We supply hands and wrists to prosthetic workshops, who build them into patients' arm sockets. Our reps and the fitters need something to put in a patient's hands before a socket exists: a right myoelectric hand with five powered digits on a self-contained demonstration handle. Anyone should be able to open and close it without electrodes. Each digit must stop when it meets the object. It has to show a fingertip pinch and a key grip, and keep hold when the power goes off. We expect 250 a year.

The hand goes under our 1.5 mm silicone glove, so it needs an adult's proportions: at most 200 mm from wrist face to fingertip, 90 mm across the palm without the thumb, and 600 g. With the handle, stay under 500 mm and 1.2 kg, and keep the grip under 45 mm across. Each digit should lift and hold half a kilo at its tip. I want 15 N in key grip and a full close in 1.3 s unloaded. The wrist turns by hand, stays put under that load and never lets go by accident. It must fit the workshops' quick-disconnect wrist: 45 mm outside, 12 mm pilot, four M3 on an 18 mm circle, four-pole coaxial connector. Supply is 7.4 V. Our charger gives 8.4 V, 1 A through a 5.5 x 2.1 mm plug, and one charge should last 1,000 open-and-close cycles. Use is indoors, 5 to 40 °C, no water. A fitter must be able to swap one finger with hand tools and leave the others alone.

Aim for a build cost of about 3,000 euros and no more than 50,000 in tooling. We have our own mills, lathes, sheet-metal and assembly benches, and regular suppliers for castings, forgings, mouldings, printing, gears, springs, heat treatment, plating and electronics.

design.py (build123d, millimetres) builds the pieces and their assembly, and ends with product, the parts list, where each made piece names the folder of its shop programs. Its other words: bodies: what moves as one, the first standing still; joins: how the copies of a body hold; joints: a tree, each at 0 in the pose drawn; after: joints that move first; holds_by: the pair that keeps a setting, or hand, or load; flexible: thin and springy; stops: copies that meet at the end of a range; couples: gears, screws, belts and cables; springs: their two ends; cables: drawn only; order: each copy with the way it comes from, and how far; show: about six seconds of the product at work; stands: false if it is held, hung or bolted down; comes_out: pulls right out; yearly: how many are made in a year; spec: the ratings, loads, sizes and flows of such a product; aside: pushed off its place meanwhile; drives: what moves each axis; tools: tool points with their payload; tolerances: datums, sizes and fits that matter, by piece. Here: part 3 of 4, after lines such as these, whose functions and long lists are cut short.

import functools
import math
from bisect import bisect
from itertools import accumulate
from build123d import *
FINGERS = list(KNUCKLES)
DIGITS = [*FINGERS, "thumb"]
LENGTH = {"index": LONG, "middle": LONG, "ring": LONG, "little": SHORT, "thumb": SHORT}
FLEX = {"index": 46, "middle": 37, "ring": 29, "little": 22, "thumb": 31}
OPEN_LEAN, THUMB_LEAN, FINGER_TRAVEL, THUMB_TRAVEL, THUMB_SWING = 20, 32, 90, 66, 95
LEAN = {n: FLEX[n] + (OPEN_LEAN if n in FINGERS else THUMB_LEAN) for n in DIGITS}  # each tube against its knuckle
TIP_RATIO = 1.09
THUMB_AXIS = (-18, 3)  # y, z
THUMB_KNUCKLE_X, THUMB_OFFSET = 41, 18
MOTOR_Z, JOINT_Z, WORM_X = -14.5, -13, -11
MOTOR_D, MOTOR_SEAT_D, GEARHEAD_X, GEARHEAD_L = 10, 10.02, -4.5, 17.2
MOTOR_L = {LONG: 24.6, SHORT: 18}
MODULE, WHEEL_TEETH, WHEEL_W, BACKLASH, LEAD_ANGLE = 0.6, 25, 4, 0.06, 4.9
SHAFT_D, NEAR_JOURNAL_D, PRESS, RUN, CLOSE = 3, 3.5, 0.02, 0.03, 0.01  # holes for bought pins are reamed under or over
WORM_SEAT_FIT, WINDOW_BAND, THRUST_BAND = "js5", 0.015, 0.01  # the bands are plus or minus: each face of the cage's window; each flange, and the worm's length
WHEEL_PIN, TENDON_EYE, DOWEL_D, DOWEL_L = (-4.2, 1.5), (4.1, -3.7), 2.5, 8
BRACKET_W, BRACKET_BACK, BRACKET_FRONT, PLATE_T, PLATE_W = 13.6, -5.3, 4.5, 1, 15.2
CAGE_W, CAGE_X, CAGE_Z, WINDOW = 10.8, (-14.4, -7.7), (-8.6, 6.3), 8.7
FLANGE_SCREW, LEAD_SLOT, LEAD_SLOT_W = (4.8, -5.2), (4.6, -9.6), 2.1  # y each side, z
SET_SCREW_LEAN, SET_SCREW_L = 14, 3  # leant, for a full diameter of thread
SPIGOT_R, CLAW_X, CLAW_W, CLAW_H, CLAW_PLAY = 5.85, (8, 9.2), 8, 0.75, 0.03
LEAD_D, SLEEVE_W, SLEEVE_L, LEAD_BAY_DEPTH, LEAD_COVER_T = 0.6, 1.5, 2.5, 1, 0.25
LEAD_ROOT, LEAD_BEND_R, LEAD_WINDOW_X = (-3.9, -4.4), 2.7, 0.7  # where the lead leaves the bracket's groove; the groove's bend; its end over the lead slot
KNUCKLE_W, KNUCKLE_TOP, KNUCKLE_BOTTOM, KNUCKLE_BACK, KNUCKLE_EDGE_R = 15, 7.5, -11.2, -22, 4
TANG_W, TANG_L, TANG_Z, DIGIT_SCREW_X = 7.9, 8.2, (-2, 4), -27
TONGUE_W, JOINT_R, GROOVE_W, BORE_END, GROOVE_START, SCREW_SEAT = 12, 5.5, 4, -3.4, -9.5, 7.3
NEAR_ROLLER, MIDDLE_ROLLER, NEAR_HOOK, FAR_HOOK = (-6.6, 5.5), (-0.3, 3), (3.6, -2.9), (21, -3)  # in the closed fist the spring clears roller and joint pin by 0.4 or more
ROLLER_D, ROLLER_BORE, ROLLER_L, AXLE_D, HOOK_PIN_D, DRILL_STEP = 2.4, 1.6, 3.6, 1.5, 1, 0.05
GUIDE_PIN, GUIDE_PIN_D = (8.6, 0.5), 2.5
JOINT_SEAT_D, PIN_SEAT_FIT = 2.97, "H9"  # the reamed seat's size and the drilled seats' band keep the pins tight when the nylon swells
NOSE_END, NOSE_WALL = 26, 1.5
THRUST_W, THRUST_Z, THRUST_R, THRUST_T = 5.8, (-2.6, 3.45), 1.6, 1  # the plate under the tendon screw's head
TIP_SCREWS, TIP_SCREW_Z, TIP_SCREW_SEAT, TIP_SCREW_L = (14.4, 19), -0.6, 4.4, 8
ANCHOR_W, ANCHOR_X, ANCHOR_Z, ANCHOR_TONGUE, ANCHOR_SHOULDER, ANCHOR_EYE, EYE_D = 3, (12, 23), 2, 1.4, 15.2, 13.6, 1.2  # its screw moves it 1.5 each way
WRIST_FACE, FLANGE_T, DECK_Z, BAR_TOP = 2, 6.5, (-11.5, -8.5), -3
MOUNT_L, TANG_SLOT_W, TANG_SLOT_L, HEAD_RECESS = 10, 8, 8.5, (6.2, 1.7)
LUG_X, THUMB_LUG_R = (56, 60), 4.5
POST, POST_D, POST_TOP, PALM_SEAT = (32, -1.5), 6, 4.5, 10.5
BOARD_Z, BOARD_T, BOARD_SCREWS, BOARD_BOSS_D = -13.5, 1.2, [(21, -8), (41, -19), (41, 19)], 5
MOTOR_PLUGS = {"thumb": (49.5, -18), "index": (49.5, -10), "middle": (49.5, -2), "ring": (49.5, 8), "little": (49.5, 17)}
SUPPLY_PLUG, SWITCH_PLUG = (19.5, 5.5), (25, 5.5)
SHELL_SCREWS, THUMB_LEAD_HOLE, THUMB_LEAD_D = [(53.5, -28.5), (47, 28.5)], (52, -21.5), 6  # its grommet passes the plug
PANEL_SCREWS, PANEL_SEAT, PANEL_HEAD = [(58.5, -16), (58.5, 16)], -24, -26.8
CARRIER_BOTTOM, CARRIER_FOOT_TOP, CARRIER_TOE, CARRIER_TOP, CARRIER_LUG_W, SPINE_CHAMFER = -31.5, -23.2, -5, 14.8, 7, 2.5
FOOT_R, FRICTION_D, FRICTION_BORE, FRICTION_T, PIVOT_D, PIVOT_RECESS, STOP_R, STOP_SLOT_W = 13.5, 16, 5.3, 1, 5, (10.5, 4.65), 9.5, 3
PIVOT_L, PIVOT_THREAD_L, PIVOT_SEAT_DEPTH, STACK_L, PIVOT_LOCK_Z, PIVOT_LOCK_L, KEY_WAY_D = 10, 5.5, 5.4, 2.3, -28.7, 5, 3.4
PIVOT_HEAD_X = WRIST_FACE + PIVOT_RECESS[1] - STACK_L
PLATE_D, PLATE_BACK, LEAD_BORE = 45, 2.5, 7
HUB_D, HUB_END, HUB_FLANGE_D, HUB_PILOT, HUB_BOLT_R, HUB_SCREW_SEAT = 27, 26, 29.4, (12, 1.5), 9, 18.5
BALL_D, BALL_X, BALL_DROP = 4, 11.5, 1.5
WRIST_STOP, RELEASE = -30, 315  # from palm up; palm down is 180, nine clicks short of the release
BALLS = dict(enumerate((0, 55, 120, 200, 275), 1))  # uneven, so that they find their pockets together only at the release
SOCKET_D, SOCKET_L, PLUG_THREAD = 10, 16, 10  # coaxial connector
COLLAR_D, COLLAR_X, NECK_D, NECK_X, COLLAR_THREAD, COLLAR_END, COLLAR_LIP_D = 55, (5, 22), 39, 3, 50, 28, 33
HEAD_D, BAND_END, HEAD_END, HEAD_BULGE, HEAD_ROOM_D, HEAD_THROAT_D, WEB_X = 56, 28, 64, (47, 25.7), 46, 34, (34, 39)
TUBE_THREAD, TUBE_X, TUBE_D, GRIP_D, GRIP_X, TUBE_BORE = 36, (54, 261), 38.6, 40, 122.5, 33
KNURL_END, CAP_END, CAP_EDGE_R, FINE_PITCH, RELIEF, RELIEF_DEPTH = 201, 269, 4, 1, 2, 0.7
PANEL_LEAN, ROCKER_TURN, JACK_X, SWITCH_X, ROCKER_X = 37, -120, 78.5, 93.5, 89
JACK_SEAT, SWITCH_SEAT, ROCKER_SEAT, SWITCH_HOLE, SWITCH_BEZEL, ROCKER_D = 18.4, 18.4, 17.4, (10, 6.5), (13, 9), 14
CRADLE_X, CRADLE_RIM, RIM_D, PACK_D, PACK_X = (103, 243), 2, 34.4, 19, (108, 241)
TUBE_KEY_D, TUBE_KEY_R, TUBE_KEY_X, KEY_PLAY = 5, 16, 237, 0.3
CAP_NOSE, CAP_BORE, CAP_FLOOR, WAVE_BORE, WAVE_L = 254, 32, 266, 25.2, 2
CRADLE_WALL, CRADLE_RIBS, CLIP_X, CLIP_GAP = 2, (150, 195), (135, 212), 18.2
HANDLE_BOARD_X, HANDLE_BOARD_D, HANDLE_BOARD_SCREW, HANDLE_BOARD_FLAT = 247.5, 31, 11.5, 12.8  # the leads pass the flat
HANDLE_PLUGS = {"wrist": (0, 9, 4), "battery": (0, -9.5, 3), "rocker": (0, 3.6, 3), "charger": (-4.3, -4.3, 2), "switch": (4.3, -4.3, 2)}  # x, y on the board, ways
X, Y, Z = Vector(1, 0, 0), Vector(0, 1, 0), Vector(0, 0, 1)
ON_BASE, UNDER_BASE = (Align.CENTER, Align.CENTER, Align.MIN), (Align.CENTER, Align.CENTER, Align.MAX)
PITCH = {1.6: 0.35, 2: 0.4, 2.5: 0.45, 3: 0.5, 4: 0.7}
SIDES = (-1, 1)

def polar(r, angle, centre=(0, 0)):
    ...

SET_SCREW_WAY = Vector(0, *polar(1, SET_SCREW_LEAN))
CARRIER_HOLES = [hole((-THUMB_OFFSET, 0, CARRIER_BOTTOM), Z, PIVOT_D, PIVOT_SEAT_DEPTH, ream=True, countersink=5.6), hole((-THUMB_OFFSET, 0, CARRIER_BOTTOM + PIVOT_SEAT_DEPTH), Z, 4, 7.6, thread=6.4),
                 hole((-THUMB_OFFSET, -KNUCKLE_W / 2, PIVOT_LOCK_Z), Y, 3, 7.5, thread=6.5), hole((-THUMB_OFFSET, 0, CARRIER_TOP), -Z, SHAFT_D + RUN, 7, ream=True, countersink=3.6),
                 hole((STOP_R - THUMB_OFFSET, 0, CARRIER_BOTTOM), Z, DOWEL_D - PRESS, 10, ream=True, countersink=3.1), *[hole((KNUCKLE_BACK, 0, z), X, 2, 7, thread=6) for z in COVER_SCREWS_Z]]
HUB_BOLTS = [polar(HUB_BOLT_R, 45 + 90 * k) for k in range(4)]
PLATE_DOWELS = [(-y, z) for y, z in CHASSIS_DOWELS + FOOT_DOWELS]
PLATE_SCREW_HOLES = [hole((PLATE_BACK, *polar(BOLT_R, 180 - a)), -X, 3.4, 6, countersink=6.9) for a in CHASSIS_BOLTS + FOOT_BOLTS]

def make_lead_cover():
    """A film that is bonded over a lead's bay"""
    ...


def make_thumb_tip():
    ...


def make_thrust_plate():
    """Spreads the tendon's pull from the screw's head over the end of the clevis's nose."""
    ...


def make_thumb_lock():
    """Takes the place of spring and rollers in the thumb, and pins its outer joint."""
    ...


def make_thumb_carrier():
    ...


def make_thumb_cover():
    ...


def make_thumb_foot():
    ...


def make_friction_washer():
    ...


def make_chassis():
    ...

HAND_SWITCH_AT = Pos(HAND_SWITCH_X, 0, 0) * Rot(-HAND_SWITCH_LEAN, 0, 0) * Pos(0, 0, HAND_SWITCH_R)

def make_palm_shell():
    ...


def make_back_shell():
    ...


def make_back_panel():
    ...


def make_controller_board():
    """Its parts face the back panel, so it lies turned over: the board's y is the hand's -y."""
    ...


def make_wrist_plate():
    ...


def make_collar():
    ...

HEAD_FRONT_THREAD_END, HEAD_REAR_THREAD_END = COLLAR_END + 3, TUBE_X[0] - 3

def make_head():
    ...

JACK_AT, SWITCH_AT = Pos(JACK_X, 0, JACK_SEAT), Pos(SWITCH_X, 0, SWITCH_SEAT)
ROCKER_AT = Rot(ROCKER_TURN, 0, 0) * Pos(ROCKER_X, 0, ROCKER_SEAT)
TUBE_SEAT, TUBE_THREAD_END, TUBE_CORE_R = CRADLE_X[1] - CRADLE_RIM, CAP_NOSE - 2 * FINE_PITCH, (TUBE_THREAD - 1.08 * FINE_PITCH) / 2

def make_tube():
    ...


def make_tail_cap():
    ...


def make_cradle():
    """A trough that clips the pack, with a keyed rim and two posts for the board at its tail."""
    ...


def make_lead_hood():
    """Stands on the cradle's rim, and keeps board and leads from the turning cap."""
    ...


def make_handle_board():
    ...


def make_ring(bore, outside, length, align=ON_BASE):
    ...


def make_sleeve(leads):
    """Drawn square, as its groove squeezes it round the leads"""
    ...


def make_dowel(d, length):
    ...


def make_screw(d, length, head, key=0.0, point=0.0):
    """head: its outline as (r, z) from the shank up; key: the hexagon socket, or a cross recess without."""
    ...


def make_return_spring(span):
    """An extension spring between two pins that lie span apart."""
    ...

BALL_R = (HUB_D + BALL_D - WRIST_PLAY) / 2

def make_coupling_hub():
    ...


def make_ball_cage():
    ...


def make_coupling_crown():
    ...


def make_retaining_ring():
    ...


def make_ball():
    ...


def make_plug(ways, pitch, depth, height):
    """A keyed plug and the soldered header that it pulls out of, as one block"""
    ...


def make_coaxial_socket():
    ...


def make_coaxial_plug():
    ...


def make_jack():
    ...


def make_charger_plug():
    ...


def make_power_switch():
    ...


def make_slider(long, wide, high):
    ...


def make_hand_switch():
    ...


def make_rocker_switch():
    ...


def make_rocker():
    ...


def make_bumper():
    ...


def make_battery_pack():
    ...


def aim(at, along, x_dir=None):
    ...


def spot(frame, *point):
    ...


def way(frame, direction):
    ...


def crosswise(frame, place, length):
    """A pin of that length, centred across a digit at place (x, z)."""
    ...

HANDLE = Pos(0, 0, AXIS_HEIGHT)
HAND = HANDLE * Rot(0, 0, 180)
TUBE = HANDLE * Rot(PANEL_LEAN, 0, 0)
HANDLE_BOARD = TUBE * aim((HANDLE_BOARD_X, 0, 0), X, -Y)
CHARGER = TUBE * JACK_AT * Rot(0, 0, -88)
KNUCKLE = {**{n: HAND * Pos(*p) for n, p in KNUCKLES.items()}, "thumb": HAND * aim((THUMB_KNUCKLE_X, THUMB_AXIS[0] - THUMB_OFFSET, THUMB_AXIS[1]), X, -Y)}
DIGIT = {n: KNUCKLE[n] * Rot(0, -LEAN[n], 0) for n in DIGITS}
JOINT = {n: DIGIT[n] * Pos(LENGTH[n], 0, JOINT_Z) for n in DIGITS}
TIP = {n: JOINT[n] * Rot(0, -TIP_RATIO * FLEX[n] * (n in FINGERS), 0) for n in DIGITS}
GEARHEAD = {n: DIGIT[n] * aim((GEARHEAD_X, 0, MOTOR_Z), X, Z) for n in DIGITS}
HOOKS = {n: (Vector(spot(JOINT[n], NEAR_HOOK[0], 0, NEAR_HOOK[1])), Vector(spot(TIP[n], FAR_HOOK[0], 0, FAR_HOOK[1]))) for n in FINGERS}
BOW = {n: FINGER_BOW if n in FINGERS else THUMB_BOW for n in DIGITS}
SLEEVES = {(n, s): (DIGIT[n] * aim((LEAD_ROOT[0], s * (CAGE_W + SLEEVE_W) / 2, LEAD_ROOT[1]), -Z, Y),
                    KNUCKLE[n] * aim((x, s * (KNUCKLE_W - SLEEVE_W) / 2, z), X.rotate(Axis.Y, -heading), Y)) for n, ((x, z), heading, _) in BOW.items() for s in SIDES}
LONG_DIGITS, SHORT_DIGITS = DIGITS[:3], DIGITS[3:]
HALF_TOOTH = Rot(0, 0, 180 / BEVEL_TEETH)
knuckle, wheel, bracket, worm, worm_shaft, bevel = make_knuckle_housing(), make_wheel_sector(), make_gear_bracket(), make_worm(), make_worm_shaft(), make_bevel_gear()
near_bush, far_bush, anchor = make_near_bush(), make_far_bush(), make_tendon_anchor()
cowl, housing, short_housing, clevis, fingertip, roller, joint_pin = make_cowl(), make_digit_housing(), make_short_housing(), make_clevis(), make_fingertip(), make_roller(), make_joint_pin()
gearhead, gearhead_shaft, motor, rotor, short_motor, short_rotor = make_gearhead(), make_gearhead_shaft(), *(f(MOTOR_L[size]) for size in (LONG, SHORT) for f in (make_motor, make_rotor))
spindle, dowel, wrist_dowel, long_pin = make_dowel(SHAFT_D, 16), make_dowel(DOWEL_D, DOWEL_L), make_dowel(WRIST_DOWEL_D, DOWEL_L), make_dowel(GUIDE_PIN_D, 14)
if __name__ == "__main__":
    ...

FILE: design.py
    short_pin, roller_pin, hook_pin, near_hook_pin = make_dowel(AXLE_D, 8), make_dowel(AXLE_D, TONGUE_W), make_dowel(HOOK_PIN_D, 5), make_dowel(HOOK_PIN_D, TONGUE_W)
    thrust_plate, lead_cover, lead_sleeve, thumb_sleeve = make_thrust_plate(), make_lead_cover(), make_sleeve(1), make_sleeve(2)
    flange_screw = make_screw(2, 8, [(1, 0), (1.9, 0), (1.9, 1.8), (1.75, 2)], 1.5)
    tendon_screw = make_screw(1.6, 8, [(0.8, 0), (1.5, 0), (1.5, 1.44), (1.4, 1.6)], 1.5)
    hub_screw = make_screw(3, 20, [(1.5, 0), (2.75, 0), (2.75, 2.7), (2.5, 3)], 2.5)
    small_screw = make_screw(2, 6, [(1, 0), (2, 0), (2, 0.7), (1.2, 1.6)])
    digit_screw = make_screw(3, 8, [(1.5, 0), (2.85, 0), (2.85, 0.25), (2.6, 0.66), (1.3, 1.65)], 2)
    palm_screw = make_screw(2.5, 10, [(1.25, 0), (2.35, 0), (2.35, 0.2), (2.15, 0.56), (1, 1.4)], 1.5)
    wrist_screw = make_screw(3, 10, [(1.5, -1.86), (3.36, 0)], 2)
    panel_screw = make_screw(2, 6, [(1, -1.24), (2.24, 0)], 1.3)
    tip_screw = make_screw(1.7, TIP_SCREW_L, [(0.85, 0), (1.6, 0), (1.6, 0.8), (1.1, 1.4)], point=1.36)
    set_screw = make_screw(2, SET_SCREW_L, [(1, 0)], 0.9)
    pivot_screw = make_screw(4, PIVOT_L + PIVOT_THREAD_L, [(2, -PIVOT_L), (PIVOT_D / 2 - 0.02, -PIVOT_L), (PIVOT_D / 2 - 0.02, 0), (5, 0), (5, 2)], 2.5)
    insert, ball = make_ring(2, 3, 3, UNDER_BASE), make_ball()
    motor_plug, plugs = make_plug(2, 1.2, 4.3, 1.4), {ways: make_plug(ways, 2.5, 3.8, 8) for ways in (2, 3, 4)}
    springs = {n: aim(a, b - a, Vector(way(JOINT[n], Y)).cross(b - a)) * make_return_spring((b - a).length) for n, (a, b) in HOOKS.items()}
    handle_plug = {name: HANDLE_BOARD * Pos(x, y, BOARD_T) * plugs[ways] for name, (x, y, ways) in HANDLE_PLUGS.items()}

    assembly = Compound(children=[
        TUBE * make_tube(),  # Handle tube-1
        HANDLE * make_head(),  # Handle head-1
        HANDLE * make_collar(),  # Collar-1
        HANDLE * make_tail_cap(),  # Tail cap-1
        TUBE * make_cradle(),  # Cradle-1
        TUBE * make_lead_hood(),  # Lead hood-1
        HANDLE * aim((CAP_FLOOR, 0, 0), -X) * make_ring(WAVE_BORE, CAP_BORE, WAVE_L),  # Wave spring-1
        TUBE * make_battery_pack(),  # Battery pack-1
        HANDLE * aim((CRADLE_X[0] + CRADLE_WALL, 0, 0), -X) * make_bumper(),  # Pack bumper-1
        HANDLE_BOARD * make_handle_board(),  # Handle board-1
        TUBE * JACK_AT * make_jack(),  # Charging socket-1
        CHARGER * make_charger_plug(),  # Charger plug-1
        TUBE * SWITCH_AT * make_power_switch(),  # Power switch-1
        TUBE * SWITCH_AT * Pos(1.5, 0, -1) * make_slider(4, 4, 5),  # Power slider-1
        TUBE * ROCKER_AT * make_rocker_switch(),  # Rocker switch-1
        TUBE * ROCKER_AT * Pos(0, 0, -1) * make_rocker(),  # Rocker-1
        HANDLE * make_coaxial_plug(),  # Coaxial plug-1
        HANDLE * make_coaxial_socket(),  # Coaxial socket-1
        HANDLE * make_coupling_crown(),  # Coupling crown-1
        HANDLE * make_retaining_ring(),  # Retaining ring-1
        HANDLE * make_ball_cage(),  # Ball cage-1
        *[HANDLE * Pos(BALL_X, *polar(BALL_R, angle)) * ball for angle in BALLS.values()],  # Lock ball
        HANDLE * make_coupling_hub(),  # Coupling hub-1
        *[HANDLE * aim((HUB_SCREW_SEAT, *p), X) * hub_screw for p in HUB_BOLTS],  # Hub screw
        *[HANDLE * aim((PLATE_BACK - 0.3, *p), -X) * wrist_dowel for p in PLATE_DOWELS],  # Wrist dowel
        HANDLE * make_wrist_plate(),  # Wrist plate-1
        *[HANDLE * aim(Vector(h["at"]) - X * 0.09, X) * wrist_screw for h in PLATE_SCREW_HOLES],  # Wrist screw
        HAND * make_chassis(),  # Chassis-1
        HAND * Pos(*THUMB_LEAD_HOLE, DECK_Z[0] - 0.5) * make_ring(4.8, THUMB_LEAD_D, 4),  # Lead grommet-1
        HAND * aim((SOCKET_L - HUB_END, 0, 0), X) * make_ring(5.4, LEAD_BORE, 19),  # Wrist grommet-1
        HAND * make_palm_shell(),  # Palm shell-1
        HAND * make_back_shell(),  # Back shell-1
        HAND * make_back_panel(),  # Back panel-1
        HAND * Pos(*POST, PALM_SEAT) * palm_screw,  # Palm screw-1
        *[HAND * aim((*p, PANEL_HEAD), -Z) * panel_screw for p in PANEL_SCREWS],  # Panel screw
        *[HAND * aim((*p, PANEL_SEAT), -Z) * insert for p in PANEL_SCREWS],  # Insert
        *[HAND * Pos(*p, DECK_Z[0]) * insert for p in SHELL_SCREWS],  # Insert
        *[HAND * Pos(*p, DECK_Z[1]) * small_screw for p in SHELL_SCREWS],  # Shell screw
        HAND * aim((0, 0, BOARD_Z), -Z, X) * make_controller_board(),  # Controller board-1
        *[HAND * aim((*p, BOARD_Z - BOARD_T), -Z) * small_screw for p in BOARD_SCREWS],  # Board screw
        *[HANDLE_BOARD * Pos(s * HANDLE_BOARD_SCREW, 0, BOARD_T) * make_screw(2.2, 6.5, [(1.1, 0), (2.1, 0), (2.1, 1), (1.4, 1.8)], point=1.76) for s in SIDES],  # Cradle screw
        *[HAND * aim((*MOTOR_PLUGS[n], BOARD_Z - BOARD_T), -Z, Y) * motor_plug for n in DIGITS],  # Motor plug
        HAND * aim((*SUPPLY_PLUG, BOARD_Z), Z, Y) * plugs[4],  # Four way plug-1
        handle_plug["wrist"],  # Four way plug-2
        *[handle_plug[name] for name in ("battery", "rocker")],  # Three way plug
        HAND * aim((*SWITCH_PLUG, BOARD_Z), Z, Y) * plugs[2],  # Two way plug-1
        *[handle_plug[name] for name in ("charger", "switch")],  # Two way plug
        HAND * HAND_SWITCH_AT * make_hand_switch(),  # Hand switch-1
        HAND * HAND_SWITCH_AT * Pos(0, 1.4, -1.5) * make_slider(3.2, 3.2, 4),  # Hand slider-1
        HAND * make_thumb_foot(),  # Thumb foot-1
        KNUCKLE["thumb"] * make_thumb_carrier(),  # Thumb carrier-1
        KNUCKLE["thumb"] * make_thumb_cover(),  # Thumb cover-1
        *[KNUCKLE["thumb"] * aim(Vector(h["at"]) - X * 2, -X) * small_screw for h in CARRIER_HOLES[-2:]],  # Cover screw
        HAND * aim((WRIST_FACE + FLANGE_T, *THUMB_AXIS), X) * make_friction_washer(),  # Friction washer-1
        HAND * aim((PIVOT_HEAD_X, *THUMB_AXIS), X) * make_ring(5.2, 10, WRIST_FACE + PIVOT_RECESS[1] - PIVOT_HEAD_X),  # Disc springs-1
        HAND * aim((PIVOT_HEAD_X, *THUMB_AXIS), -X) * pivot_screw,  # Pivot screw-1
        KNUCKLE["thumb"] * aim((-THUMB_OFFSET, 0.02 - PIVOT_D / 2 - PIVOT_LOCK_L, PIVOT_LOCK_Z), -Y) * make_screw(3, PIVOT_LOCK_L, [(1.5, 0)], 1.5),  # Pivot set screw-1
        HAND * aim((LUG_X[1], *THUMB_AXIS), -X) * make_dowel(SHAFT_D, 10),  # Thumb pin-1
        KNUCKLE["thumb"] * Pos(STOP_R - THUMB_OFFSET, 0, CARRIER_BOTTOM - 3.5) * dowel,  # Thumb stop-1
        *[KNUCKLE[n] * knuckle for n in FINGERS],  # Knuckle housing
        *[KNUCKLE[n] * aim((0, y, 0), -Y, X) * lead_cover for n in FINGERS for y in (-KNUCKLE_W / 2, KNUCKLE_W / 2 + LEAD_COVER_T)],  # Lead cover
        *[SLEEVES[n, s][end] * lead_sleeve for end in (0, 1) for n in FINGERS for s in SIDES],  # Lead sleeve
        *[place * thumb_sleeve for place in SLEEVES["thumb", 1]],  # Thumb sleeve
        *[KNUCKLE[n] * Pos(DIGIT_SCREW_X, 0, KNUCKLE_TOP - HEAD_RECESS[1]) * digit_screw for n in FINGERS],  # Digit screw
        *[KNUCKLE[n] * wheel for n in DIGITS],  # Wheel sector
        *[crosswise(KNUCKLE[n], (0, 0), 16) * spindle for n in DIGITS],  # Spindle
        *[crosswise(KNUCKLE[n], WHEEL_PIN, DOWEL_L) * dowel for n in DIGITS],  # Wheel pin
        *[DIGIT[n] * bracket for n in DIGITS],  # Gear bracket
        *[DIGIT[n] * aim((WORM_X, 0, -WINDOW / 2), -Z) * near_bush for n in DIGITS],  # Near bush
        *[DIGIT[n] * aim((WORM_X, 0, WINDOW / 2), Z) * far_bush for n in DIGITS],  # Far bush
        *[DIGIT[n] * Pos(WORM_X, 0, 0) * Rot(0, 0, WHEEL_TEETH * (OPEN_LEAN - LEAN[n])) * worm for n in DIGITS],  # Worm
        *[DIGIT[n] * Pos(WORM_X, 0, 0) * HALF_TOOTH * worm_shaft for n in DIGITS],  # Worm shaft
        *[DIGIT[n] * Pos(WORM_X, 0, MOTOR_Z) * HALF_TOOTH * bevel for n in DIGITS],  # Bevel gear
        *[DIGIT[n] * aim((WORM_X, 0, MOTOR_Z), X, Z) * bevel for n in DIGITS],  # Bevel gear
        *[GEARHEAD[n] * gearhead for n in DIGITS],  # Gearhead
        *[GEARHEAD[n] * gearhead_shaft for n in DIGITS],  # Gearhead shaft
        *[GEARHEAD[n] * Pos(0, 0, GEARHEAD_L) * motor for n in LONG_DIGITS],  # Motor
        *[GEARHEAD[n] * Pos(0, 0, GEARHEAD_L) * rotor for n in LONG_DIGITS],  # Rotor
        *[GEARHEAD[n] * Pos(0, 0, GEARHEAD_L) * short_motor for n in SHORT_DIGITS],  # Short motor
        *[GEARHEAD[n] * Pos(0, 0, GEARHEAD_L) * short_rotor for n in SHORT_DIGITS],  # Short rotor

        *[DIGIT[n] * aim(Z * MOTOR_Z + SET_SCREW_WAY * (MOTOR_D / 2 + SET_SCREW_L), SET_SCREW_WAY) * set_screw for n in DIGITS],  # Set screw
        *[DIGIT[n] * cowl for n in DIGITS],  # Cowl
        *[DIGIT[n] * housing for n in LONG_DIGITS],  # Digit housing
        *[DIGIT[n] * short_housing for n in SHORT_DIGITS],  # Short housing
        *[DIGIT[n] * aim((SCREW_SEAT, s * FLANGE_SCREW[0], FLANGE_SCREW[1]), X) * flange_screw for n in DIGITS for s in SIDES],  # Flange screw
        *[TIP[n] * clevis for n in DIGITS],  # Clevis
        *[crosswise(JOINT[n], (0, 0), 0) * joint_pin for n in DIGITS],  # Joint pin
        *[crosswise(JOINT[n], NEAR_HOOK, TONGUE_W) * near_hook_pin for n in DIGITS],  # Near hook pin
        *[crosswise(JOINT[n], NEAR_ROLLER, 8) * short_pin for n in DIGITS],  # Short pin
        *[crosswise(JOINT[n], MIDDLE_ROLLER, TONGUE_W) * roller_pin for n in FINGERS],  # Roller pin
        *[crosswise(TIP[n], FAR_HOOK, 5) * hook_pin for n in FINGERS],  # Hook pin
        *[crosswise(TIP[n], GUIDE_PIN, 14) * long_pin for n in DIGITS],  # Long pin
        *[crosswise(JOINT[n], NEAR_ROLLER, 0) * roller for n in FINGERS],  # Roller
        *[crosswise(JOINT[n], MIDDLE_ROLLER, 0) * roller for n in FINGERS],  # Roller
        *[TIP[n] * Pos(0, 0, ANCHOR_Z) * anchor for n in FINGERS],  # Tendon anchor
        *[TIP[n] * aim((NOSE_END, 0, 0), X, Y) * thrust_plate for n in FINGERS],  # Thrust plate
        *[TIP[n] * aim((NOSE_END + THRUST_T, 0, ANCHOR_Z), X) * tendon_screw for n in FINGERS],  # Tendon screw
        springs["index"],  # Index spring-1
        springs["middle"],  # Middle spring-1
        springs["ring"],  # Ring spring-1
        springs["little"],  # Little spring-1
        TIP["thumb"] * make_thumb_lock(),  # Thumb lock-1
        *[TIP[n] * fingertip for n in FINGERS],  # Fingertip
        TIP["thumb"] * make_thumb_tip(),  # Thumb tip-1
        *[TIP[n] * aim((x, s * TIP_SCREW_SEAT, TIP_SCREW_Z), Y * s) * tip_screw for n, s in zip(DIGITS, (1, 1, 1, 1, -1)) for x in TIP_SCREWS],  # Tip screw
    ])


# ---------------------------------------------------------------- the product

def copies(piece, *numbers):
    return [f"{piece}-{k}" for k in numbers]


def put(names, source, travel=30):
    return {"put": [names] if isinstance(names, str) else names, "from": list(source), "travel": travel}


def cable(d, finish, *runs):
    """runs: (body, frame, points). The cable heads from each point's neighbour to the next."""
    stops = [(name, Vector(spot(frame, *p))) for name, frame, points in runs for p in points]
    legs = [(b - a).normalized() for (_, a), (_, b) in zip(stops, stops[1:])]
    headings = [(a + b).normalized() for a, b in zip([legs[0], *legs], [*legs, legs[-1]])]
    return {"d": d, "finish": finish, "through": [[name, list(p), [round(v, 3) for v in h]] for (name, p), h in zip(stops, headings)]}


MOTOR_AMPS, IDLE_AMPS, HAND_AMPS = {"index": 0.97, "middle": 0.97, "ring": 0.97, "little": 0.97, "thumb": 1.12}, 0.02, 2.8
RED, BLACK, BLUE, YELLOW = "red plastic", "black plastic", "blue plastic", "yellow plastic"


def lead_bow(n, side):
    """Points along a lead's free length between its two sleeves, in the knuckle's frame."""
    (a, from_a), (b, from_b) = ((Vector(spot(f, 0, 0, 0)), -Vector(way(f, Z))) for f in (KNUCKLE[n].inverse() * place for place in SLEEVES[n, side]))
    bows = (Edge.make_bezier(a, a + from_a * 0.1 * k, b + from_b * 0.1 * k, b) for k in range(10, 200))
    bow = next(curve for curve in bows if curve.length >= BOW[n][2])
    plane = side * (KNUCKLE_W - LEAD_BAY_DEPTH + LEAD_D * (n not in FINGERS)) / 2
    return [tuple(a), *[((bow @ t).X, plane - side * off, (bow @ t).Z) for t, off in ((0.12, 0.6), (0.28, 0), (0.46, 0), (0.64, 0), (0.82, 0))], tuple(b)]


def digit(n):
    """Bodies, joints, gearing, leads and order of assembly of one digit."""
    k, finger, long = DIGITS.index(n) + 1, n in FINGERS, n in LONG_DIGITS
    base, tip_body = ("palm", f"{n} tip") if finger else ("thumb base", n)
    one = lambda piece, skip=0: f"{piece}-{k + skip}"
    two = lambda piece, skip=0: copies(piece, 2 * k - 1 + skip, 2 * k + skip)
    tube, can, armature = (one(a) if long else one(b, -3) for a, b in (("Digit housing", "Short housing"), ("Motor", "Short motor"), ("Rotor", "Short rotor")))
    seat, tip, spring = one("Knuckle housing") if finger else "Thumb carrier-1", one("Fingertip") if finger else "Thumb tip-1", f"{n.capitalize()} spring-1"
    ahead, side, palmward, behind, backward = (way(DIGIT[n], v) for v in (X, Y, Z, -X, -Z))
    travel, bushes = FINGER_TRAVEL if finger else THUMB_TRAVEL, [one("Near bush"), one("Far bush")]
    tube_pins, clevis_pins = [one("Short pin"), one("Near hook pin"), *[one("Roller pin")] * finger], [one("Long pin"), *[one("Hook pin")] * finger]
    near_sleeves, far_sleeves = (two("Lead sleeve"), two("Lead sleeve", 8)) if finger else (["Thumb sleeve-1"], ["Thumb sleeve-2"])
    from_sides = lambda names: [put(name, way(DIGIT[n], Y * s), 10) for name, s in zip(names[::-1], (1, -1))]
    hinge = lambda name, on, frame, axis, **more: {"name": name, "type": "hinge", "on": on, "moves": name, "at": spot(frame, 0, 0, 0), "axis": way(frame, axis), **more}
    part = {
        "bodies": {n: [one("Gear bracket"), *bushes, one("Gearhead"), can, one("Set screw"), one("Cowl"), tube, *two("Flange screw"), one("Joint pin"), *tube_pins, *near_sleeves],
                   f"{n} worm": [one("Worm"), one("Worm shaft"), one("Bevel gear")], f"{n} gearhead": [one("Gearhead shaft"), one("Bevel gear", 5)], f"{n} rotor": [armature]},
        "joints": [hinge(n, base, DIGIT[n], -Y, range=[-FLEX[n], travel - FLEX[n]]), hinge(f"{n} worm", n, DIGIT[n] * Pos(WORM_X, 0, 0), Z),
                   hinge(f"{n} gearhead", n, GEARHEAD[n], Z), hinge(f"{n} rotor", n, GEARHEAD[n] * Pos(0, 0, GEARHEAD_L), Z)],
        "couples": [{"follows": f"{n} worm", "drive": n, "ratio": -WHEEL_TEETH, "between": [one("Worm"), one("Wheel sector")]},
                    {"follows": f"{n} gearhead", "drive": f"{n} worm", "ratio": -1, "between": [one("Bevel gear", 5), one("Bevel gear")]},
                    {"follows": f"{n} rotor", "drive": f"{n} gearhead", "ratio": 64, "between": [armature, one("Gearhead shaft")], "unit": True}],
        # Long motor 2 mNm rated, short motor 0.9, and 3.2 mNm/A up to the bridge's limit; times 1600, at 20% efficiency. The speed is that of 7.4 V without load.
        "drives": [{"joint": n, "by": [can, armature], "rated": 0.64 if long else 0.29, "peak": round(0.0032 * (MOTOR_AMPS[n] - IDLE_AMPS) * 1600 * 0.2, 2), "speed": 82}],
        "stops": [{"joint": n, "at": at - FLEX[n], "between": [one("Gear bracket"), seat]} for at in (0, travel)],  # with no encoder, the digit stalls on these
        "tools": [{"on": tip, "at": spot(TIP[n], *((37, 0, 7.2) if finger else (28, 0, 3.8))), "payload_kg": 0.5}],
        "joins": [*[[b, one("Gear bracket"), "press"] for b in bushes], [one("Worm"), one("Worm shaft"), "press"], [one("Bevel gear"), one("Worm shaft"), "glue"],
                  [one("Bevel gear", 5), one("Gearhead shaft"), "glue"], *[[one(pin), one("Wheel sector"), "press"] for pin in ("Spindle", "Wheel pin")], [one("Joint pin"), tube, "press"],
                  [one("Short pin"), tube, "press"], [one("Long pin"), one("Clevis"), "press"],
                  *[[name, one("Gear bracket"), "glue"] for name in near_sleeves], *[[name, seat, "glue"] for name in far_sleeves + two("Lead cover") * finger]],
        "springs": [], "cables": []}
    part["bodies"].setdefault(tip_body, []).extend([one("Clevis"), tip, *two("Tip screw"), *clevis_pins])

    motor_end, (plug_x, plug_y), plug_z = GEARHEAD_X + GEARHEAD_L + MOTOR_L[LENGTH[n]], MOTOR_PLUGS[n], BOARD_Z - BOARD_T - 0.8
    for s, colour in zip(SIDES, (BLACK, RED)):
        face, apart = (s, 0) if finger else (1, s * LEAD_D / 2)  # the thumb's leads run side by side, toward the back of the hand
        sided = lambda *points: [(x, face * y + 0.7 * apart, z - 0.7 * apart) for x, y, z in points]
        paired = lambda *points: [(x, y + apart, z) for x, y, z in points]
        bow, groove_y, (near, far) = paired(*lead_bow(n, face)), face * (CAGE_W + SLEEVE_W) / 2, SLEEVES[n, face]
        runs = [(n, DIGIT[n], [(motor_end + 0.6, 3 * s, MOTOR_Z + 0.6),
                               *sided((motor_end + 0.6, 3.1, -10.9), (motor_end - 0.6, 3.1, -10.1), (motor_end - 5, 3.1, -10.1), (12, 3.3, -10.1), (BRACKET_FRONT + 1, 4, -10)),
                               *paired((LEAD_WINDOW_X, face * 4.9, LEAD_SLOT[1]), (LEAD_ROOT[0] + 0.3 * LEAD_BEND_R, groove_y, LEAD_SLOT[1] + 0.3 * LEAD_BEND_R))]),
                (n, near, [(apart, 0, SLEEVE_L)]), (n, KNUCKLE[n], bow[:2]), (base, KNUCKLE[n], bow[2:]), (base, far, [(apart, 0, SLEEVE_L), (apart, 0, 6.2 if finger else 4)])]
        if finger:
            x, y, z = spot(HAND.inverse() * far, 0, 0, 9)
            to = plug_y + s * 0.6
            runs.append(("palm", HAND, [(x - 0.4, y + 0.08 * (to - y), z + 0.4), ((x + plug_x + 5.5) / 2, (y + to) / 2, plug_z + s * 0.4)]))
        else:
            loop = [(x, y, z - s * 0.35) for x, y, z in ((52, -25.5, -4.6), (52.8, -29.5, -5.5), (56, -31.5, -6.3), (58.7, -28.5, -6.3), (57.3, -24.8, -5.2))]  # for the thumb's swing
            runs.append(("palm", HAND, [*loop, *[(THUMB_LEAD_HOLE[0] + 1.8, THUMB_LEAD_HOLE[1] + s * 0.4, z) for z in (-6.2, -8, -12.2)], (56.5, plug_y - 2.2 + s * 0.5, -15)]))
        part["cables"].append(cable(LEAD_D, colour, *runs, ("palm", HAND, [(plug_x + x, plug_y + s * 0.6, plug_z) for x in (5.5, 2.15)])))

    into_tube, into_clevis = [put("Thumb lock-1", ahead)], []
    if finger:
        part["bodies"][n] += [one("Roller"), one("Roller", 4)]
        part["bodies"][tip_body] += [one("Tendon anchor"), one("Thrust plate"), one("Tendon screw"), spring]
        part["joints"].append(hinge(tip_body, n, JOINT[n], -Y, range=[-TIP_RATIO * FLEX[n], TIP_RATIO * (travel - FLEX[n])]))
        part["couples"].append({"follows": tip_body, "drive": n, "ratio": TIP_RATIO, "cable": True})  # the tendon strays up to 7 degrees from this line
        part["springs"].append({"copy": spring, "from": [n, list(HOOKS[n][0])], "to": [tip_body, list(HOOKS[n][1])]})  # 1 N open and 2.3 N closed
        # The tendon is a loop of braided polyethylene, spliced through both eyes. In the tip's first 48 degrees it lies over the middle roller, 3.8 or more from the joint.
        on_roller = (ROLLER_D + 0.6) / 2
        over_middle = [polar(on_roller, 88, MIDDLE_ROLLER)] * (TIP_RATIO * FLEX[n] < 48)
        round_guide = [polar((GUIDE_PIN_D + 0.6) / 2, a, GUIDE_PIN) for a in (228, 265, 302)]
        part["cables"] += [cable(0.6, "black rubber", (base, KNUCKLE[n], [(TENDON_EYE[0], 0, TENDON_EYE[1]), (TENDON_EYE[0], s * 2.2, TENDON_EYE[1])]),
                                 (n, DIGIT[n], [(12.6, s * 0.9, -8.55), (18, s * 0.7, -8.9)]),
                                 (n, JOINT[n], [(x, s * 0.6, z) for x, z in ((-12, 4), (NEAR_ROLLER[0], NEAR_ROLLER[1] - on_roller), *over_middle)]),
                                 (tip_body, TIP[n], [*[(x, s * 0.8, z) for x, z in round_guide], (ANCHOR_EYE - 1, s * 1.05, ANCHOR_Z - 0.6), (ANCHOR_EYE - 0.25, 0, ANCHOR_Z)])) for s in SIDES]
        into_tube = [put([one("Roller"), one("Roller", 4)], palmward, 10), put(spring, backward)]
        into_clevis = [put(one("Tendon anchor"), way(TIP[n], Z), 8), put(one("Thrust plate"), way(TIP[n], X)), put(one("Tendon screw"), way(TIP[n], X))]
    else:
        part["bodies"][n].append("Thumb lock-1")

    # The near bush is pressed by a ram through the far seat, the far bush by a stepped ram through the near bush, and the shaft with the cage's far arm on the anvil.
    into_cage = lambda s: [list(Vector(palmward) * -s * 2.5), list(Vector(behind) * 15)]
    part["order"] = [{"group": n, "steps": [
        {"put": [one("Gear bracket")]}, *[{"put": [b], "path": into_cage(s)} for b, s in zip(bushes, SIDES)],
        put(one("Worm"), behind), put(one("Worm shaft"), backward), put(one("Bevel gear"), backward),
        {"group": f"{n} gearmotor", "steps": [{"put": [one("Gearhead"), one("Gearhead shaft"), can, armature]}, put(one("Bevel gear", 5), behind)]},
        put(f"@{n} gearmotor", ahead), *from_sides(near_sleeves),  # the leads are threaded through windows and sleeves, and crimped last
        put(one("Wheel sector"), ahead, 55),
        put(seat, way(KNUCKLE[n] * Rot(0, -OPEN_LEAN, 0), Z) if finger else way(KNUCKLE[n], -X)), put(one("Wheel pin"), side), put(one("Cowl"), backward), put(one("Spindle"), side),
        put(one("Set screw"), way(DIGIT[n], SET_SCREW_WAY)), *from_sides(far_sleeves), *from_sides(two("Lead cover") * finger),
        {"put": [tube], "path": [list(Vector(backward) * CLAW_H), list(Vector(ahead) * 50)]},  # slid on over the claw, then pressed toward the palm to hook it
        put(two("Flange screw"), ahead, 12), *into_tube, put(tube_pins, side), put(one("Clevis"), way(TIP[n], X)), put(one("Joint pin"), side),
        *into_clevis, put(clevis_pins, side),  # the tendon is set with the finger open, before its tip goes on
        put(tip, way(TIP[n], X)), put(two("Tip screw"), side if finger else way(TIP[n], -Y))]}]
    return part


MODULES = {n: digit(n) for n in DIGITS}


def of_digits(key):
    return [item for part in MODULES.values() for item in part[key]]


def to_handle_plug(name, pin, y, z=13.5):
    """The runs of a lead that lies at y along the cradle, passes the board's flat at z and turns into its plug."""
    x, row, ways = HANDLE_PLUGS[name]
    x += 2.5 * (pin - (ways - 1) / 2)
    arch = [(-y, -z, -1.5), (-y, -z, 0.5), (-0.8 * y, 1.3 - z, 4.5), (-0.8 * y, 1.3 - z, 8), ((x - 0.8 * y) / 2, (row + 1.3 - z) / 2, 10.5 + 0.09 * (row + z)), (x, row, 9.5), (x, row, 8)]
    along = [] if name == "battery" else [(place, y, z - 1.5) for place in (CRADLE_X[0] - 1, PACK_X[0], TUBE_KEY_X)]
    return ("handle", TUBE, along), ("handle", HANDLE_BOARD * Pos(0, 0, BOARD_T), arch)


def thread(d, pitch, start, end, male=False):
    return {"male": male, "d": d, "pitch": pitch, "from": list(start), "to": list(end)}


def fine(d, x0, x1, male=False):
    return thread(d, FINE_PITCH, (x0, 0, 0), (x1, 0, 0), male)


def made(name, material, finish, **more):
    return {name: {"folder": name.lower().replace(" ", "_"), "material": material, "finish": finish, **more}}


def pin_seats(x, z):
    """The band of a pressed dowel's two drilled seats, one on each side of the tendon's slot."""
    return {"features": [{"at": [x, s * (GROOVE_W / 2 + 1), z], "size": PIN_SEAT_FIT} for s in SIDES]}


def thrust_face(r, z):
    """The band of a face that takes the worm's thrust and sets its end float."""
    return {"features": [{"at": [r, 0, z], "place": THRUST_BAND, "ra": 0.8}]}


WRIST_WIRES = list(zip((RED, BLUE, YELLOW, BLACK), ((-1.8, 0), (-0.6, -1.3), (0.6, 1.3), (1.8, 0))))  # supply, open, close, return
SERVICE_LOOP = [(-3, 20), (8, 18), (17, 15.5), (22.5, 14), (25, 10), (22, 6.3), (14, 6.3), (9, 9), (5, 13), (1, 12), (0, 8)]  # lets the palm shell lie beside the hand
GREEN, OCHRE, ANODISED = "#8fb189 plastic", "#c4bb7c plastic", "#101a24 anodised"
ALLOY, HARD_ALLOY, STAINLESS = "aluminium 6061-T6", "aluminium 7075-T6", "stainless steel 303"
GEARMOTOR = "10 mm brushed DC motor 7.4 V 22000 rpm, 8.4 V at most (25 long: 2 mNm, stall 8; 18 long: 0.9 mNm, stall 3.7), with three-stage planetary gearbox 64:1 for 25000 rpm and 0.2 Nm"
WRIST_UNIT = "prosthetic quick-disconnect wrist, both halves, 345 degrees between stops, with greased ratchet of 24 clicks a turn, 2 Nm, and a hard click of 4 Nm before the release"
COAXIAL = "four-pole coaxial wrist connector (slip ring) 12 V 4 A"
POWER_SWITCH, HAND_SLIDE, ROCKER = "oval panel slide switch on-off 12 V 4 A", "miniature slide switch on-off 12 V 4 A", "round rocker switch 14 mm (on)-off-(on) 12 V 1 A"
UP, DOWN, TAIL, FRONT = (0, 0, 1), (0, 0, -1), (1, 0, 0), (-1, 0, 0)

product = {
    "name": "Myoelectric prosthetic hand on its demonstration handle",
    "yearly": 250,
    "pieces": {
        **made("Knuckle housing", HARD_ALLOY, "aluminium"), **made("Wheel sector", "phosphor bronze", "bronze"),
        **made("Gear bracket", HARD_ALLOY, "aluminium", threads=[thread(2, PITCH[2], *(Z * MOTOR_Z + SET_SCREW_WAY * r for r in (BRACKET_W / 2 / SET_SCREW_WAY.Y, MOTOR_SEAT_D / 2)))]),
        **made("Worm", "stainless steel 420", "stainless steel"), **made("Worm shaft", "stainless steel 420", "stainless steel"), **made("Bevel gear", "stainless steel 420", "stainless steel"),
        **made("Near bush", "phosphor bronze", "bronze"), **made("Far bush", "phosphor bronze", "bronze"),
        **made("Roller", "brass C360", "brass"), **made("Tendon anchor", "brass C360", "brass"), **made("Joint pin", STAINLESS, "stainless steel"),
        **made("Thrust plate", "stainless steel 304", "stainless steel"), **made("Lead cover", "PET", "light grey plastic"), **made("Lead hood", "PA12", "white plastic"),
        **made("Cowl", "PA6", GREEN), **made("Digit housing", "PA6", GREEN), **made("Short housing", "PA6", GREEN), **made("Clevis", "PA6", GREEN),
        **made("Fingertip", "PA6", GREEN), **made("Thumb tip", "PA12", GREEN), **made("Thumb lock", ALLOY, "aluminium"),
        **made("Thumb carrier", HARD_ALLOY, "aluminium"), **made("Thumb foot", HARD_ALLOY, "aluminium"), **made("Thumb cover", "PA12", GREEN), **made("Friction washer", "phosphor bronze", "bronze"),
        **made("Chassis", HARD_ALLOY, "aluminium"), **made("Palm shell", "PA12", OCHRE), **made("Back shell", "PA12", OCHRE), **made("Back panel", "PA12", OCHRE),
        **made("Controller board", "FR4", "green plastic"), **made("Handle board", "FR4", "green plastic"), **made("Cradle", "PA12", "white plastic"),
        **made("Wrist plate", STAINLESS, "blackened steel"),
        **made("Collar", ALLOY, ANODISED, threads=[fine(COLLAR_THREAD, COLLAR_X[1] + RELIEF, COLLAR_END, True)]),
        **made("Handle head", ALLOY, ANODISED, threads=[fine(COLLAR_THREAD, COLLAR_X[1], HEAD_FRONT_THREAD_END), fine(TUBE_THREAD, HEAD_REAR_THREAD_END, HEAD_END), fine(PLUG_THREAD, *WEB_X)]),
        **made("Handle tube", ALLOY, ANODISED, threads=[fine(TUBE_THREAD, TUBE_X[0], HEAD_END - RELIEF, True), fine(TUBE_THREAD, TUBE_THREAD_END, TUBE_X[1]), thread(8, 1, (JACK_X, 0, JACK_SEAT), (JACK_X, 0, 15))]),
        **made("Tail cap", ALLOY, ANODISED, threads=[fine(TUBE_THREAD, CAP_NOSE, TUBE_X[1] - RELIEF, True)]),
        **{name: {"bought": GEARMOTOR, "material": "steel", "finish": "steel", "grams": grams}
           for name, grams in (("Gearhead", 7.2), ("Gearhead shaft", 0.5), ("Motor", 8), ("Rotor", 2), ("Short motor", 5.5), ("Short rotor", 1.5))},
        **{f"{n.capitalize()} spring": {"bought": "extension spring, stainless, wire 0.3, 2.5 across, free length 15, 0.18 N/mm, initial tension 0.4 N", "material": "stainless spring steel 301", "finish": "stainless steel", "grams": 0.15} for n in FINGERS},
        **{name: {"bought": WRIST_UNIT, "material": material, "finish": material, "grams": grams} for name, material, grams in (
            ("Coupling crown", "stainless steel", 40), ("Ball cage", "stainless steel", 34), ("Lock ball", "stainless steel", 0.26), ("Coupling hub", "aluminium", 29))},
        "Retaining ring": {"bought": "internal circlip DIN 472 38x1.5", "material": "spring steel", "finish": "blackened steel", "grams": 3.9, "flexible": True},
        **{name: {"bought": size, **({"finish": "stainless steel"} if "screw" in name else {})} for name, size in {
            "Spindle": "ISO2338 3x16", "Wheel pin": "ISO2338 2.5x8", "Thumb pin": "ISO2338 3x10", "Wrist dowel": "ISO2338 2x8", "Hook pin": "ISO2338 1x5", "Near hook pin": "ISO2338 1x12",
            "Tendon screw": "ISO4762 M1.6x8", "Hub screw": "ISO4762 M3x20", "Pivot set screw": "ISO4026 M3x5",
            "Flange screw": "ISO4762 M2x8", "Digit screw": "ISO7380 M3x8", "Palm screw": "ISO7380 M2.5x10", "Wrist screw": "ISO10642 M3x10", "Panel screw": "ISO10642 M2x6", "Set screw": "ISO4026 M2x3",
            "Shell screw": "ISO7045 M2x6", "Board screw": "ISO7045 M2x6", "Cover screw": "ISO7045 M2x6", "Tip screw": "TAPPING 1.7x8", "Cradle screw": "TAPPING 2.2x6.5", "Insert": "INSERT M2x3",
            "Pack bumper": "FOOT 10x3", "Charging socket": "JACK 5.5x2.1"}.items()},
        **{name: {"bought": f"hardened dowel pin ISO 8734 {size}", "material": "bearing steel 100Cr6", "finish": "steel", "grams": grams}
           for name, size, grams in (("Thumb stop", "2.5x8", 0.3), ("Long pin", "2.5x14", 0.54), ("Short pin", "1.5x8", 0.11), ("Roller pin", "1.5x12", 0.17))},
        **{f"{name} sleeve": {"bought": f"silicone grommet sleeve 1.7 x {bore} x 2.5, bonded with silicone adhesive", "material": "silicone", "finish": "black rubber", "grams": 0.005}
           for name, bore in (("Lead", 0.5), ("Thumb", 0.8))},
        "Wave spring": {"bought": "wave spring washer 32 x 25.2 x 0.4, overlap type that clings in its bore, free length 3.8, 50 N/mm, 90 N as fitted", "material": "spring steel", "finish": "blackened steel", "grams": 1},
        **{f"{name} grommet": {"bought": f"silicone grommet sleeve {size}", "material": "silicone", "finish": "black rubber", "grams": grams}
           for name, size, grams in (("Wrist", "7 x 5.4 x 19", 0.35), ("Lead", "6 x 4.8 x 4", 0.05))},
        "Disc springs": {"bought": "four disc spring washers DIN 2093 A10 (10 x 5.2 x 0.5), in series, free length 3, 300 N as fitted", "material": "spring steel", "finish": "blackened steel", "grams": 0.9},
        "Pivot screw": {"bought": "low-head shoulder screw 5 x 10, M4, stainless", "material": "stainless steel", "finish": "stainless steel", "grams": 2.4, "threads": [thread(4, PITCH[4], (0, 0, -PIVOT_L), (0, 0, -PIVOT_L - PIVOT_THREAD_L), True)]},
        "Battery pack": {"bought": "lithium-ion stick pack 2 x 18650, 7.4 V 2.6 Ah 5 A, with protection circuit and thermistor 10k B3435", "material": "plastic", "finish": "blue plastic", "grams": 96},
        "Coaxial plug": {"bought": COAXIAL, "material": "brass", "finish": "brass", "grams": 7, "threads": [fine(PLUG_THREAD, WEB_X[0], WEB_X[0] + 7, True)]},
        "Coaxial socket": {"bought": COAXIAL, "material": "brass", "finish": "brass", "grams": 6},
        "Charger plug": {"bought": "right-angle DC plug 5.5 x 2.1 on the lead of an 8.4 V 1 A charger", "material": "plastic", "finish": BLACK, "grams": 4},
        **{name: {"bought": unit, "material": "plastic", "finish": finish, "grams": grams} for name, unit, finish, grams in (
            ("Power switch", POWER_SWITCH, "dark grey plastic", 2), ("Power slider", POWER_SWITCH, BLACK, 0.2), ("Hand switch", HAND_SLIDE, BLACK, 0.8), ("Hand slider", HAND_SLIDE, BLACK, 0.1),
            ("Rocker switch", ROCKER, "light grey plastic", 3), ("Rocker", ROCKER, "light grey plastic", 0.8), ("Motor plug", "JST ACH 2-way header and plug 2 A", "white plastic", 0.1),
            ("Two way plug", "JST EH 2-way header and plug 3 A", "white plastic", 0.3), ("Three way plug", "JST EH 3-way header and plug 3 A", "white plastic", 0.4),
            ("Four way plug", "JST EH 4-way header and plug 3 A", "white plastic", 0.5))},
    },
    "bodies": {
        "handle": ["Handle tube-1"],
        "palm": ["Chassis-1", "Lead grommet-1", "Wrist grommet-1", "Wrist plate-1", "Coaxial socket-1", "Coupling hub-1", *copies("Hub screw", 1, 2, 3, 4), *copies("Wrist dowel", 1, 2, 3, 4), *copies("Wrist screw", 1, 2, 3, 4, 5),
                 "Palm shell-1", "Back shell-1", "Back panel-1", "Palm screw-1", *copies("Panel screw", 1, 2), *copies("Insert", 1, 2, 3, 4), *copies("Shell screw", 1, 2),
                 "Controller board-1", *copies("Board screw", 1, 2, 3), *copies("Motor plug", 1, 2, 3, 4, 5), "Four way plug-1", "Two way plug-1", "Hand switch-1",
                 "Thumb foot-1", "Thumb pin-1", "Friction washer-1", "Disc springs-1", *copies("Lead cover", *range(1, 9)), *copies("Lead sleeve", *range(9, 17)),
                 *[name for piece in ("Knuckle housing", "Digit screw", "Wheel sector", "Spindle", "Wheel pin") for name in copies(piece, 1, 2, 3, 4)]],
        "thumb base": ["Thumb carrier-1", "Thumb cover-1", *copies("Cover screw", 1, 2), "Pivot screw-1", "Pivot set screw-1", "Thumb sleeve-2", "Thumb stop-1", "Wheel sector-5", "Spindle-5", "Wheel pin-5"],
        **{name: members for part in MODULES.values() for name, members in part["bodies"].items()},
        "ball cage": ["Ball cage-1"], **{f"lock {k}": [f"Lock ball-{k}"] for k in BALLS}, "power slider": ["Power slider-1"], "hand slider": ["Hand slider-1"], "rocker": ["Rocker-1"],
    },
    "joins": [
        *of_digits("joins"),
        ["Coaxial socket-1", "Coupling hub-1", "glue"], *[[name, "Wrist plate-1", "press"] for name in copies("Wrist dowel", 1, 2, 3, 4)],
        ["Thumb pin-1", "Chassis-1", "press"], ["Thumb stop-1", "Thumb carrier-1", "press"],
        *[[name, "Back shell-1", "press"] for name in copies("Insert", 1, 2, 3, 4)],  # knurled, and melted in
        *[[name, "Controller board-1", "solder"] for name in (*copies("Motor plug", 1, 2, 3, 4, 5), "Four way plug-1", "Two way plug-1")],
        *[[name, "Handle board-1", "solder"] for name in ("Four way plug-2", *copies("Three way plug", 1, 2), *copies("Two way plug", 2, 3))],
        ["Lead grommet-1", "Chassis-1", "glue"], ["Wrist grommet-1", "Wrist plate-1", "glue"], ["Pack bumper-1", "Cradle-1", "glue"], ["Hand switch-1", "Palm shell-1", "glue"],
        ["Battery pack-1", "Cradle-1", "snap"], ["Power switch-1", "Handle tube-1", "snap"], ["Rocker switch-1", "Handle tube-1", "snap"],
        ["Charger plug-1", "Charging socket-1", "press"],  # the socket's contact spring holds it, and it pulls out by hand
    ],
    # Wrist and thumb are turned by hand. The thumb's washer, fitted dry, is set to 0.65 Nm: its payload asks 0.4, and pushing it round puts 0.9 Nm at most on the wrist.
    # The wrist is bought with a ratchet of 2 Nm, against 1.6 from all five payloads. Only nearly a full turn from its stop, past the hard click, do the balls drop and let the hand pull off.
    "joints": [
        {"name": "release", "type": "slide", "on": "handle", "moves": "ball cage", "at": spot(HANDLE, BALL_X, 0, 0), "axis": FRONT, "range": [0, HUB_END], "comes_out": True,
         "after": {"wrist": RELEASE, **{f"lock {k}": -BALL_DROP for k in BALLS}}, "holds_by": ["Lock ball-1", "Coupling crown-1"]},
        {"name": "wrist", "type": "hinge", "on": "ball cage", "moves": "palm", "at": spot(HANDLE, 0, 0, 0), "axis": TAIL, "range": [WRIST_STOP, RELEASE], "holds_by": ["Ball cage-1", "Coupling hub-1"]},
        {"name": "thumb rotation", "type": "hinge", "on": "palm", "moves": "thumb base", "at": spot(HAND, THUMB_KNUCKLE_X, *THUMB_AXIS), "axis": TAIL, "range": [0, THUMB_SWING], "holds_by": ["Friction washer-1", "Thumb carrier-1"]},
        *of_digits("joints"),
        *[{"name": f"lock {k}", "type": "slide", "on": "ball cage", "moves": f"lock {k}", "at": spot(HANDLE, BALL_X, *polar(BALL_R, angle)), "axis": (0, *polar(1, angle)), "range": [-BALL_DROP, 0],
           "after": {"wrist": RELEASE}, "holds_by": [f"Lock ball-{k}", "Coupling hub-1"]} for k, angle in BALLS.items()],
        {"name": "power slider", "type": "slide", "on": "handle", "moves": "power slider", "at": spot(TUBE * SWITCH_AT, 0, 0, 0), "axis": TAIL, "range": [-3, 0], "holds_by": ["Power switch-1", "Power slider-1"]},
        {"name": "hand slider", "type": "slide", "on": "palm", "moves": "hand slider", "at": spot(HAND * HAND_SWITCH_AT, 0, 0, 0), "axis": way(HAND * HAND_SWITCH_AT, Y), "range": [-2.8, 0], "holds_by": ["Hand switch-1", "Hand slider-1"]},
        {"name": "rocker", "type": "hinge", "on": "handle", "moves": "rocker", "at": spot(TUBE * ROCKER_AT, 0, 0, -1), "axis": way(TUBE * ROCKER_AT, Y), "range": [-10, 10], "holds_by": ["Rocker switch-1", "Rocker-1"]},  # it springs back to the middle
    ],
    "stops": [*of_digits("stops"),
              {"joint": "release", "at": 0, "between": ["Ball cage-1", "Coupling crown-1"]},
              *[{"joint": "wrist", "at": at, "between": ["Coupling hub-1", "Ball cage-1"]} for at in (WRIST_STOP, RELEASE)],
              *[{"joint": "thumb rotation", "at": at, "between": ["Thumb stop-1", "Thumb foot-1"]} for at in (0, THUMB_SWING)]],
    "couples": of_digits("couples"),
    "springs": of_digits("springs"),
    "drives": of_digits("drives"),
    "tools": of_digits("tools"),
